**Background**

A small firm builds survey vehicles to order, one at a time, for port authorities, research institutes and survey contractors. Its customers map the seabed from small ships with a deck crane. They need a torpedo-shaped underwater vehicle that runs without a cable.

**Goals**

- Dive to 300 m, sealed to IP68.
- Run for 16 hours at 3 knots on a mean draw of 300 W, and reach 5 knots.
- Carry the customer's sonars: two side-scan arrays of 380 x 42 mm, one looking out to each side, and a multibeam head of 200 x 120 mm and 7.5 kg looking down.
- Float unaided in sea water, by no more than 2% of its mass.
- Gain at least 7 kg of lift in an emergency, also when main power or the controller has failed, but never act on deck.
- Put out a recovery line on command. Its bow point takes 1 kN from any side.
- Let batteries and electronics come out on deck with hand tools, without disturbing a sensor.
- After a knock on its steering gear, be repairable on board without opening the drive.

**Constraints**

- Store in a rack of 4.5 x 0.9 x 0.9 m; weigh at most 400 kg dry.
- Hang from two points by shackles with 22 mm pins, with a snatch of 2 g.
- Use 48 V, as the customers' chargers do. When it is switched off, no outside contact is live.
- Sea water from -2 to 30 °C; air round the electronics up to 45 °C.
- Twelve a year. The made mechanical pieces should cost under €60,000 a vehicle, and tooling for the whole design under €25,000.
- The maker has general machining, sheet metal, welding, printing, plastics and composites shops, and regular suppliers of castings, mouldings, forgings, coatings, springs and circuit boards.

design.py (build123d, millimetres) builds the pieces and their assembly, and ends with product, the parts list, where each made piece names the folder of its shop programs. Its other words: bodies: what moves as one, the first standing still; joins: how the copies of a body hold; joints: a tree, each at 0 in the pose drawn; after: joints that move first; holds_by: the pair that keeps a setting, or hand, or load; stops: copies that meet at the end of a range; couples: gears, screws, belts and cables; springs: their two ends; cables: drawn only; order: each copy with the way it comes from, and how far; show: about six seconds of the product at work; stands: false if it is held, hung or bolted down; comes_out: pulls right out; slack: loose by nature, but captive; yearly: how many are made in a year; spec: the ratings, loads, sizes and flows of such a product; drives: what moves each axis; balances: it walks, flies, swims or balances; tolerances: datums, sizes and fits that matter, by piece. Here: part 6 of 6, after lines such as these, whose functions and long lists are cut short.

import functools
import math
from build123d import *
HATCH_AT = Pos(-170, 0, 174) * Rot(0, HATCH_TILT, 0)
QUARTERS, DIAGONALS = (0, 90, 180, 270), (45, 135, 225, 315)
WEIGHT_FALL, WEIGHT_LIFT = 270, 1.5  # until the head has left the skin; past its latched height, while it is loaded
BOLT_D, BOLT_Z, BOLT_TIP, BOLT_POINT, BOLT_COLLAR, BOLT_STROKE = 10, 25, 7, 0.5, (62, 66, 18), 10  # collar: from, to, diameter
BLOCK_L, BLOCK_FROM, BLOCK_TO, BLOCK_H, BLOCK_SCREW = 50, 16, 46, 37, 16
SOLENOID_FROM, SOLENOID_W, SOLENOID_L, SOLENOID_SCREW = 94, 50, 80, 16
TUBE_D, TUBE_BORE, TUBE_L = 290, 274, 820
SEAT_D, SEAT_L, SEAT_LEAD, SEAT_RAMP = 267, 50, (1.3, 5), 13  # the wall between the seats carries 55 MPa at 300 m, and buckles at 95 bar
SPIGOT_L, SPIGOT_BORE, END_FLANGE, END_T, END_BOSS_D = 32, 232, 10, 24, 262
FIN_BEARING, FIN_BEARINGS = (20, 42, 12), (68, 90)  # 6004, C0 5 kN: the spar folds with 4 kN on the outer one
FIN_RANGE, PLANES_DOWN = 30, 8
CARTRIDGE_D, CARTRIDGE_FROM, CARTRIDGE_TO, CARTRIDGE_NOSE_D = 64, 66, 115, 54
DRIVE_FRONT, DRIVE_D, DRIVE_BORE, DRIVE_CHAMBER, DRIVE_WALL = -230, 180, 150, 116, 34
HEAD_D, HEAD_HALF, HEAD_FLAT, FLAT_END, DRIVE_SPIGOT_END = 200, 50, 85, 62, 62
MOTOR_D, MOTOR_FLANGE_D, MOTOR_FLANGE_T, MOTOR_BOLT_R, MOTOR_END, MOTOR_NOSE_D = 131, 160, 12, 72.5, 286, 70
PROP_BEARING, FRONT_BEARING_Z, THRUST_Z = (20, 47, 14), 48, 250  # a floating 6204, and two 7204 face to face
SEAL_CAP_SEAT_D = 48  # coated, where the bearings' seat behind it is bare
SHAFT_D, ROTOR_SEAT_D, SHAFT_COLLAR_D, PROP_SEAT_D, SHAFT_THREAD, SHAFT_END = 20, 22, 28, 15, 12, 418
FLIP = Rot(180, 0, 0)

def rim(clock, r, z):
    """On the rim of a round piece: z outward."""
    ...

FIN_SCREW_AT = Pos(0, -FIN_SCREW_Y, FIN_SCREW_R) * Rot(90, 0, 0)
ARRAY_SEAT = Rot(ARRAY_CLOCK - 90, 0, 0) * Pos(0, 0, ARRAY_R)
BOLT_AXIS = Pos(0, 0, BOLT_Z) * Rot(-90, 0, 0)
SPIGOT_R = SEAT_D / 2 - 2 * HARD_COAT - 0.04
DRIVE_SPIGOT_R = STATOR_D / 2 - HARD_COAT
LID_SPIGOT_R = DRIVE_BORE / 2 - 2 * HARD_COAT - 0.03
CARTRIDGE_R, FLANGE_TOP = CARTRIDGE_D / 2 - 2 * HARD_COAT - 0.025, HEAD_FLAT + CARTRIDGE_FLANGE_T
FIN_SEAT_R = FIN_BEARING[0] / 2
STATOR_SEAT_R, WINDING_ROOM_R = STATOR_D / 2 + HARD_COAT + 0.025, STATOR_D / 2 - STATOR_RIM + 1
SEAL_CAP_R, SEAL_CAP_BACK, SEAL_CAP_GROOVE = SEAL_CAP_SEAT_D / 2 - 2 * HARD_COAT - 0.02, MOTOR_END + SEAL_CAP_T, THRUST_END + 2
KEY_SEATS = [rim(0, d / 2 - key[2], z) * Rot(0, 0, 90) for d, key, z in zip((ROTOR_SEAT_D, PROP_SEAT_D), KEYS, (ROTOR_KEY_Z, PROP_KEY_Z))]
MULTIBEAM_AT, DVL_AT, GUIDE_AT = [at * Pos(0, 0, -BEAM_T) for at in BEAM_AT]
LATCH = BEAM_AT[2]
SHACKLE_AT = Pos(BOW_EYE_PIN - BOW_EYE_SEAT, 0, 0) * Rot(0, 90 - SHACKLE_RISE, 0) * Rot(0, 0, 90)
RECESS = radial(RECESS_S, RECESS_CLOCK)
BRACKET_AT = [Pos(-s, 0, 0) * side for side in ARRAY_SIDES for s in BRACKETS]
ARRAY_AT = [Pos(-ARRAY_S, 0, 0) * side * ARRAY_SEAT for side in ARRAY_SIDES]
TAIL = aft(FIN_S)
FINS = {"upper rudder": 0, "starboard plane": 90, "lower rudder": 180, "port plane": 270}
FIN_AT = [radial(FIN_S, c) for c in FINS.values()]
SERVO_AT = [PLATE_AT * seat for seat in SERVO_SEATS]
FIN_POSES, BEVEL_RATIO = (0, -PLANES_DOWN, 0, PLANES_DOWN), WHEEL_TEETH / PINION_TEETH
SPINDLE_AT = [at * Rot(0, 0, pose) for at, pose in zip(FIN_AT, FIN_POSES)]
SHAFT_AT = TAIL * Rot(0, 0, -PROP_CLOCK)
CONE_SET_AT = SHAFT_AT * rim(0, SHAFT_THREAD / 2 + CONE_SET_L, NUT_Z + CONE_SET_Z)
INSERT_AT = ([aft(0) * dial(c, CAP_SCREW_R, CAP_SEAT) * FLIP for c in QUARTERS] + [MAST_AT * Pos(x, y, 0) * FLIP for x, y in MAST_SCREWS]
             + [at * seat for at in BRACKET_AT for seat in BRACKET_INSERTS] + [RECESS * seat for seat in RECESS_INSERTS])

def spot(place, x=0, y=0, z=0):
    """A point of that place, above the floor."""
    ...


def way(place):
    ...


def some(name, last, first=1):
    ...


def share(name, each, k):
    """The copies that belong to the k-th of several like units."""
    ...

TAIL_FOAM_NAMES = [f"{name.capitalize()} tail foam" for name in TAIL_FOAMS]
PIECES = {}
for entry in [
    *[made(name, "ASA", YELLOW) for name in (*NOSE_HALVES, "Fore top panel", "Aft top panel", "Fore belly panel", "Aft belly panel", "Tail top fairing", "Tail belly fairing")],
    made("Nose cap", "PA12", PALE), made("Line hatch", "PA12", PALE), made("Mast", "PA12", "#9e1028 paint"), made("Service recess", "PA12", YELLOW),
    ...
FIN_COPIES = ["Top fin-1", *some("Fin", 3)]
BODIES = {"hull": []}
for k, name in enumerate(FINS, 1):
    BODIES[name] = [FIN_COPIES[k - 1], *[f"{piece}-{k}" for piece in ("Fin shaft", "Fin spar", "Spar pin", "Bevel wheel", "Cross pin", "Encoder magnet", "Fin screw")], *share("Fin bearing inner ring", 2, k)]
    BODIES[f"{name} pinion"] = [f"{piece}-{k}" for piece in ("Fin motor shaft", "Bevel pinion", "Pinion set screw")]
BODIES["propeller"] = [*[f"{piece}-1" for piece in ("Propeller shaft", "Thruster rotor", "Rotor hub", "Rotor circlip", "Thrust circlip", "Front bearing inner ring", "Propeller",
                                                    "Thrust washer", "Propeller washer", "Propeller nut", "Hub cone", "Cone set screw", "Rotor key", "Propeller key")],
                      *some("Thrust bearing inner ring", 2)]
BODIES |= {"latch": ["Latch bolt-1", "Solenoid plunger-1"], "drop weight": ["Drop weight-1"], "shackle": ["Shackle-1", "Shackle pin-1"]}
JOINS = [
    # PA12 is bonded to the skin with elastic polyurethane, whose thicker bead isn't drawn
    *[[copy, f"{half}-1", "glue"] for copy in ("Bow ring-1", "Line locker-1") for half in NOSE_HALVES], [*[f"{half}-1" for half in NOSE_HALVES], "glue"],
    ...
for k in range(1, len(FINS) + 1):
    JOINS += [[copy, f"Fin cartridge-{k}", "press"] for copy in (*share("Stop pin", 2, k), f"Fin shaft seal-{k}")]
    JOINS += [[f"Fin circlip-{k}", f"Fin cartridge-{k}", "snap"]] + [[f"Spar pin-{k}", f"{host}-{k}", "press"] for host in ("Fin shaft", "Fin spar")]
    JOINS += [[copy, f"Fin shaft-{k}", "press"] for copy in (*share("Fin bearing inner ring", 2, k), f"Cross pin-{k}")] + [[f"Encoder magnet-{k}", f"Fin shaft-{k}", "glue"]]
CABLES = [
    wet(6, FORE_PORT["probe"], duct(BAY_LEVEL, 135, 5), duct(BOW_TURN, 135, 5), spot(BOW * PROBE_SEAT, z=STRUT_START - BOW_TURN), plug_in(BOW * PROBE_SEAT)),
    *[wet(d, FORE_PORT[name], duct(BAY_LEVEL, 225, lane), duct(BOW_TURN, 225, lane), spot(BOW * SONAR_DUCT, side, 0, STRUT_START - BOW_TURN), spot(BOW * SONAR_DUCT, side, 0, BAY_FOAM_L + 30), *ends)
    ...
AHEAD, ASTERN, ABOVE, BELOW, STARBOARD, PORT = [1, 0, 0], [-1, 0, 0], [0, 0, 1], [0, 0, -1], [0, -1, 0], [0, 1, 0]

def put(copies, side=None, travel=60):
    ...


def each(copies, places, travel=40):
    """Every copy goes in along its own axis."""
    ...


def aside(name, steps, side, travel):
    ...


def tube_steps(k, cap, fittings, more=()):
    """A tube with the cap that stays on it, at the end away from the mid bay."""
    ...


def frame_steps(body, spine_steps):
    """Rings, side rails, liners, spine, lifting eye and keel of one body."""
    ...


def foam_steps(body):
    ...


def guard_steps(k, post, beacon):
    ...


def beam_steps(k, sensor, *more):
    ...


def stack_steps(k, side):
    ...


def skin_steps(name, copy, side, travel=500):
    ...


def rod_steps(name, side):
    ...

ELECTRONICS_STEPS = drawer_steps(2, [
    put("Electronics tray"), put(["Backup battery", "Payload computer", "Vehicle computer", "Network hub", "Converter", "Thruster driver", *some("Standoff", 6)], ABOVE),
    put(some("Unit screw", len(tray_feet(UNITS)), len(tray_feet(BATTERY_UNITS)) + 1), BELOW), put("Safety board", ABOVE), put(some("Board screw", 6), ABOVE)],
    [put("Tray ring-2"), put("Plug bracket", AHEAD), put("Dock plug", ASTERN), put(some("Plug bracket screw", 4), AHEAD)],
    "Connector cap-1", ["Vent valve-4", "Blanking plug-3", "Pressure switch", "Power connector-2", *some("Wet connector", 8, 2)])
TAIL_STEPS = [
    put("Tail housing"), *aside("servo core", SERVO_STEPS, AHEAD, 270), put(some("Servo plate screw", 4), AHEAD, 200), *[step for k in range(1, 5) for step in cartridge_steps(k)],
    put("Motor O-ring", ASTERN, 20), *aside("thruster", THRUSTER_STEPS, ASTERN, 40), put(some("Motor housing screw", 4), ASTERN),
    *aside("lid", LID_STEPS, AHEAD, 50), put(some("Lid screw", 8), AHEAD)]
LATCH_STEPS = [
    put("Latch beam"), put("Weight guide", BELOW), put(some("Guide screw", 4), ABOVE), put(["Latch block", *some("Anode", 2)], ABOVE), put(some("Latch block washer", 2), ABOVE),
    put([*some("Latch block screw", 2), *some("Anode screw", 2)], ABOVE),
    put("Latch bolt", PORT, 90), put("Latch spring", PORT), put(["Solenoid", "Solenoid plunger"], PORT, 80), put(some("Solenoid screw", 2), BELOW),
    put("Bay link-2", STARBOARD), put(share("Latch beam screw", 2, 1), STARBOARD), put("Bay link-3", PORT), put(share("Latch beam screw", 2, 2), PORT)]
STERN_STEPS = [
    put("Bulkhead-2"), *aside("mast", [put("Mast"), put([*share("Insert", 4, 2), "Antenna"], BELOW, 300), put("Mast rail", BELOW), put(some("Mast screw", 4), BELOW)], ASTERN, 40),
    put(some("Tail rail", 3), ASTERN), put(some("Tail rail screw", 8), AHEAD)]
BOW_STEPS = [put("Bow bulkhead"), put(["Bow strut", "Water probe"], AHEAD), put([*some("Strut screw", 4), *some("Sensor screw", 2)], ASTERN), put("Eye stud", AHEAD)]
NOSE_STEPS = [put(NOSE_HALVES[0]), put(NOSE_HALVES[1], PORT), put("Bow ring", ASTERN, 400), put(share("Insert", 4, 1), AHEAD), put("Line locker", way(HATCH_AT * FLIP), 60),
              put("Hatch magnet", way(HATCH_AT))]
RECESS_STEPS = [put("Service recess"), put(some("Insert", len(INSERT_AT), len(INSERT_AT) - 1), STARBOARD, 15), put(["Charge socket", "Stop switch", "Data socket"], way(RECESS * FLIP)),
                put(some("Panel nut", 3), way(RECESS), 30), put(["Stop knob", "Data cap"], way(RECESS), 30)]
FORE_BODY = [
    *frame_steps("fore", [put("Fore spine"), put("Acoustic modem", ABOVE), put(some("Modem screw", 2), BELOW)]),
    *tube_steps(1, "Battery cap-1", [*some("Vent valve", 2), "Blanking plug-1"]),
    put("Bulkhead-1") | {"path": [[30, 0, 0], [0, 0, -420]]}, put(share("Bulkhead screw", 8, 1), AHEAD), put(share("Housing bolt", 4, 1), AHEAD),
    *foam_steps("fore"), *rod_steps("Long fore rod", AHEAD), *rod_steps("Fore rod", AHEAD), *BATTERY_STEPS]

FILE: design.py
AFT_BODY = [
    *frame_steps("aft", [put("Aft spine")]),
    *[step for k in range(1, 5) for step in aside(f"bracket {k}", [put(f"Array bracket-{k}"), *each(some("Insert", 8 + 3 * k, 6 + 3 * k), INSERT_AT[5 + 3 * k:], 15)], PORT if k < 3 else STARBOARD, 40)],
    put(share("Bracket screw", 4, 1), STARBOARD), put(share("Bracket screw", 4, 2), PORT),
    *tube_steps(2, "Connector cap-2", ["Blanking plug-2", "Power connector-3", *some("Wet connector", 17, 9)], [put("Dock socket", AHEAD), put(some("Dock socket screw", 2), AHEAD)]),
    *foam_steps("aft"), *aside("stern frame", STERN_STEPS, ASTERN, 80), put(share("Bulkhead screw", 8, 2), ASTERN, 450), put(share("Housing bolt", 4, 2), ASTERN),
    *rod_steps("Long aft rod", AHEAD), *rod_steps("Recess rod", AHEAD), *rod_steps("Aft rod", ASTERN),
    *aside("service panel", RECESS_STEPS, ABOVE, 200), put(some("Recess screw", 2), STARBOARD), *ELECTRONICS_STEPS]
ORDER = [
    *FORE_BODY, *aside("crown", [put("Bay link-1"), put("Crown foam", BELOW)], ASTERN, 160), put(share("Spine link screw", 2, 1), ABOVE),
    *aside("aft body", AFT_BODY, ASTERN, 160), put(share("Spine link screw", 2, 2), ABOVE),
    *aside("latch", LATCH_STEPS, BELOW, 300), put(share("Side link screw", 4, 1), STARBOARD), put(share("Side link screw", 4, 2), PORT),
    *aside("tail drive", TAIL_STEPS, ASTERN, 300), put(some("Tail bolt", 8), ASTERN),
    *[step for k, side in enumerate((STARBOARD, PORT), 1) for step in (
        *[put(f"{foam}-{k}", side, 160) for foam in TAIL_FOAM_NAMES], put(share("Tail foam washer", 3, k), side), put(share("Tail foam screw", 3, k), side))],
    *aside("bow frame", BOW_STEPS, AHEAD, 60), put(some("Bow bolt", 6), AHEAD, 70), put(some("Bow nut", 6), ASTERN, 20),
    *[put(foam, BELOW, 420) for foam in ("Bay foam", "Arch foam")], put("Nose foam", AHEAD, 460), *rod_steps("Bow rod", AHEAD), put(some("Cheek foam", 2), AHEAD, 200),
    put("Obstacle sonar", BELOW), put(some("Sonar screw", 2), ABOVE),
    *beam_steps(1, "Multibeam sonar"), *beam_steps(2, "Doppler log", put("Inertial unit", ABOVE), put([*some("Inertial unit screw", 4), *some("Beam stack screw", 4)], ABOVE)),
    *stack_steps(1, BELOW), *stack_steps(2, BELOW),
    *guard_steps(1, "Long guard post", "Strobe"), *guard_steps(2, "Short guard post", "Transponder"),
    *skin_steps("aft top", "Aft top panel", ABOVE), *skin_steps("fore top", "Fore top panel", ABOVE), *skin_steps("fore belly", "Fore belly panel", BELOW),
    *skin_steps("aft belly", "Aft belly panel", BELOW), *skin_steps("tail top", "Tail top fairing", ABOVE), *skin_steps("tail belly", "Tail belly fairing", BELOW),
    {"group": "nose", "steps": NOSE_STEPS}, *skin_steps("nose", "@nose", AHEAD),
    *aside("hatch", [put("Line hatch"), put(["Hatch float", "Hatch armature"], way(HATCH_AT * FLIP), 30)], way(HATCH_AT), 60),
    put("Nose cap", AHEAD, 80), put(some("Nose cap washer", 4), AHEAD), put(some("Nose cap screw", 4), AHEAD),
    put("Bow eye", AHEAD), put("Eye set screw", BELOW, 15), put("Shackle", way(SHACKLE_AT), 60), put("Shackle pin", PORT),
    *each(some("Side-scan array", 2), ARRAY_AT), *each(some("Array screw", 4), [at * ARRAY_SEAT for at in BRACKET_AT]),
    *each(FIN_COPIES, FIN_AT, 160), *each(some("Fin screw", 4), [at * FIN_SCREW_AT for at in SPINDLE_AT]),
    put("Thrust washer", ASTERN, 110), put("Propeller key", way(SHAFT_AT * KEY_SEATS[1]), 20), put("Propeller", ASTERN, 100), put("Propeller washer", ASTERN), put("Propeller nut", ASTERN), put("Hub cone", ASTERN),
    put("Cone set screw", way(CONE_SET_AT), 20),
    put("Drop weight", BELOW, WEIGHT_FALL) | {"aside": {copy: [0, BOLT_STROKE, 0] for copy in BODIES["latch"]}}, put("Run plug", way(RECESS)),
]


def helm(turns, planes=0, rudders=0):
    """Propeller turns so far; planes (leading edges up) and rudders in degrees from straight."""
    angles = (rudders, planes, -rudders, -planes)
    return {"propeller": 360 * turns} | {name: angle - pose for name, angle, pose in zip(FINS, angles, FIN_POSES)}


def fit(band, r, *levels, **more):
    """Round faces about a piece's z, which are held to that band."""
    return [{"at": [r, 0, z], "size": band, **more} for z in levels]

TOLERANCES = {name: {"features": features} for name, features in {
    "Fin shaft": fit([0, 0.011], FIN_SEAT_R, *[z + FIN_BEARING[2] / 2 for z in FIN_BEARINGS], ra=0.4),
    "Propeller shaft": fit([0, 0.011], SHAFT_D / 2, *[z + PROP_BEARING[2] / 2 for z in (FRONT_BEARING_Z, THRUST_Z)], ra=0.4),
    # Before anodising, no bore is under its size and no spigot over it, so the least play as coated is 0.08 at the end caps, 0.06 at the lid and 0.04 or 0.05 at the rest.
    "Pressure tube": fit("H8", SEAT_D / 2, *[end * (TUBE_L / 2 - SPIGOT_L / 2) for end in (-1, 1)], ra=0.8),
    "Battery cap": fit("h8", SPIGOT_R, -4), "Connector cap": fit("h8", SPIGOT_R, -4), "Tail lid": fit("h8", LID_SPIGOT_R, 2),
    "Tail housing": [*fit("H8", DRIVE_BORE / 2, DRIVE_FRONT + 10, ra=0.8), *fit("h7", DRIVE_SPIGOT_R, HEAD_HALF + 2),
                     *[{"at": list(rim(c, HEAD_FLAT - 10, CARTRIDGE_D / 2).position), "size": "H7", "ra": 0.8} for c in QUARTERS]],
    "Fin cartridge": fit("h7", CARTRIDGE_R, HEAD_FLAT - 4), "Seal cap": fit("h7", SEAL_CAP_R, MOTOR_END - 1),
    "Motor housing": [*fit("H7", STATOR_SEAT_R, HEAD_HALF + 6, ra=0.8), *fit("H7", SEAL_CAP_SEAT_D / 2, MOTOR_END - 4, ra=0.8)],
}.items()}

product = {
    "name": "Torpedo-shaped autonomous underwater vehicle (survey AUV)",
    "yearly": 12,
    "pieces": PIECES,
    "bodies": BODIES,
    "joins": JOINS,
    "joints": [
        *[{"name": name, "type": "hinge", "on": "hull", "moves": name, "at": list(spot(at, z=FIN_BEARINGS[1])), "axis": way(at), "range": [-FIN_RANGE - pose, FIN_RANGE - pose]}
          for name, at, pose in zip(FINS, FIN_AT, FIN_POSES)],
        *[{"name": f"{name} pinion", "type": "hinge", "on": "hull", "moves": f"{name} pinion", "at": list(spot(at)), "axis": AHEAD} for name, at in zip(FINS, SERVO_AT)],
        {"name": "propeller", "type": "hinge", "on": "hull", "moves": "propeller", "at": list(spot(TAIL, z=THRUST_Z)), "axis": AHEAD},
        {"name": "weight latch", "type": "slide", "on": "hull", "moves": "latch", "at": list(spot(LATCH * BOLT_AXIS, z=BLOCK_TO)), "axis": PORT, "range": [0, BOLT_STROKE]},
        {"name": "weight drop", "type": "slide", "on": "hull", "moves": "drop weight", "at": list(spot(GUIDE_AT)), "axis": BELOW, "range": [0, WEIGHT_FALL],
         "after": {"weight latch": BOLT_STROKE}, "comes_out": True, "holds_by": ["Latch bolt-1", "Drop weight-1"]},
        # The shackle swings freely. As drawn, the stowed line holds it up, and its pin is moused with wire
        {"name": "shackle", "type": "hinge", "on": "hull", "moves": "shackle", "at": list(spot(SHACKLE_AT)), "axis": PORT, "slack": True, "holds_by": "hand"},
    ],
    "couples": [{"follows": f"{name} pinion", "drive": name, "ratio": -BEVEL_RATIO, "between": [f"Bevel pinion-{k}", f"Bevel wheel-{k}"]} for k, name in enumerate(FINS, 1)],
    "stops": [{"joint": "weight latch", "at": end, "between": ["Solenoid plunger-1", "Solenoid-1"]} for end in (0, BOLT_STROKE)],
    "springs": [{"copy": "Latch spring-1", "from": ["latch", list(spot(LATCH * BOLT_AXIS, z=BOLT_COLLAR[1]))], "to": ["hull", list(spot(LATCH * BOLT_AXIS, z=SOLENOID_FROM))]}],
    "drives": [
        *[{"joint": name, "by": [f"Fin motor-{k}", f"Fin motor shaft-{k}"], "rated": 8, "peak": 10, "speed": 30, "brake": False} for k, name in enumerate(FINS, 1)],
        {"joint": "propeller", "by": ["Thruster stator-1", "Thruster rotor-1"], "rated": 8, "peak": 14, "speed": 6000, "brake": False},
        {"joint": "weight latch", "by": ["Solenoid-1", "Solenoid plunger-1"], "rated": 80, "peak": 350, "speed": 20, "brake": False},  # over the stroke, and seated
    ],
    "tolerances": TOLERANCES,
    "cables": CABLES,
    "order": ORDER,
    "show": [{"move": move, "seconds": seconds, "steady": True} for move, seconds in (
        (helm(1.5), 1), (helm(3, planes=25), 1), (helm(5.5, planes=-25), 1.7), (helm(7, rudders=25), 1), (helm(9.5, rudders=-25), 1.7), (helm(11, planes=-PLANES_DOWN), 1))],
    "balances": True,
    "stands": False,  # it floats, hangs from its eyes or lies in a cradle
    "spec": {"grams": 330000, "depth_m": 300, "volts": 48, "watts": 300, "run_hours": 16, "ip": 68, "ambient": 45},
}
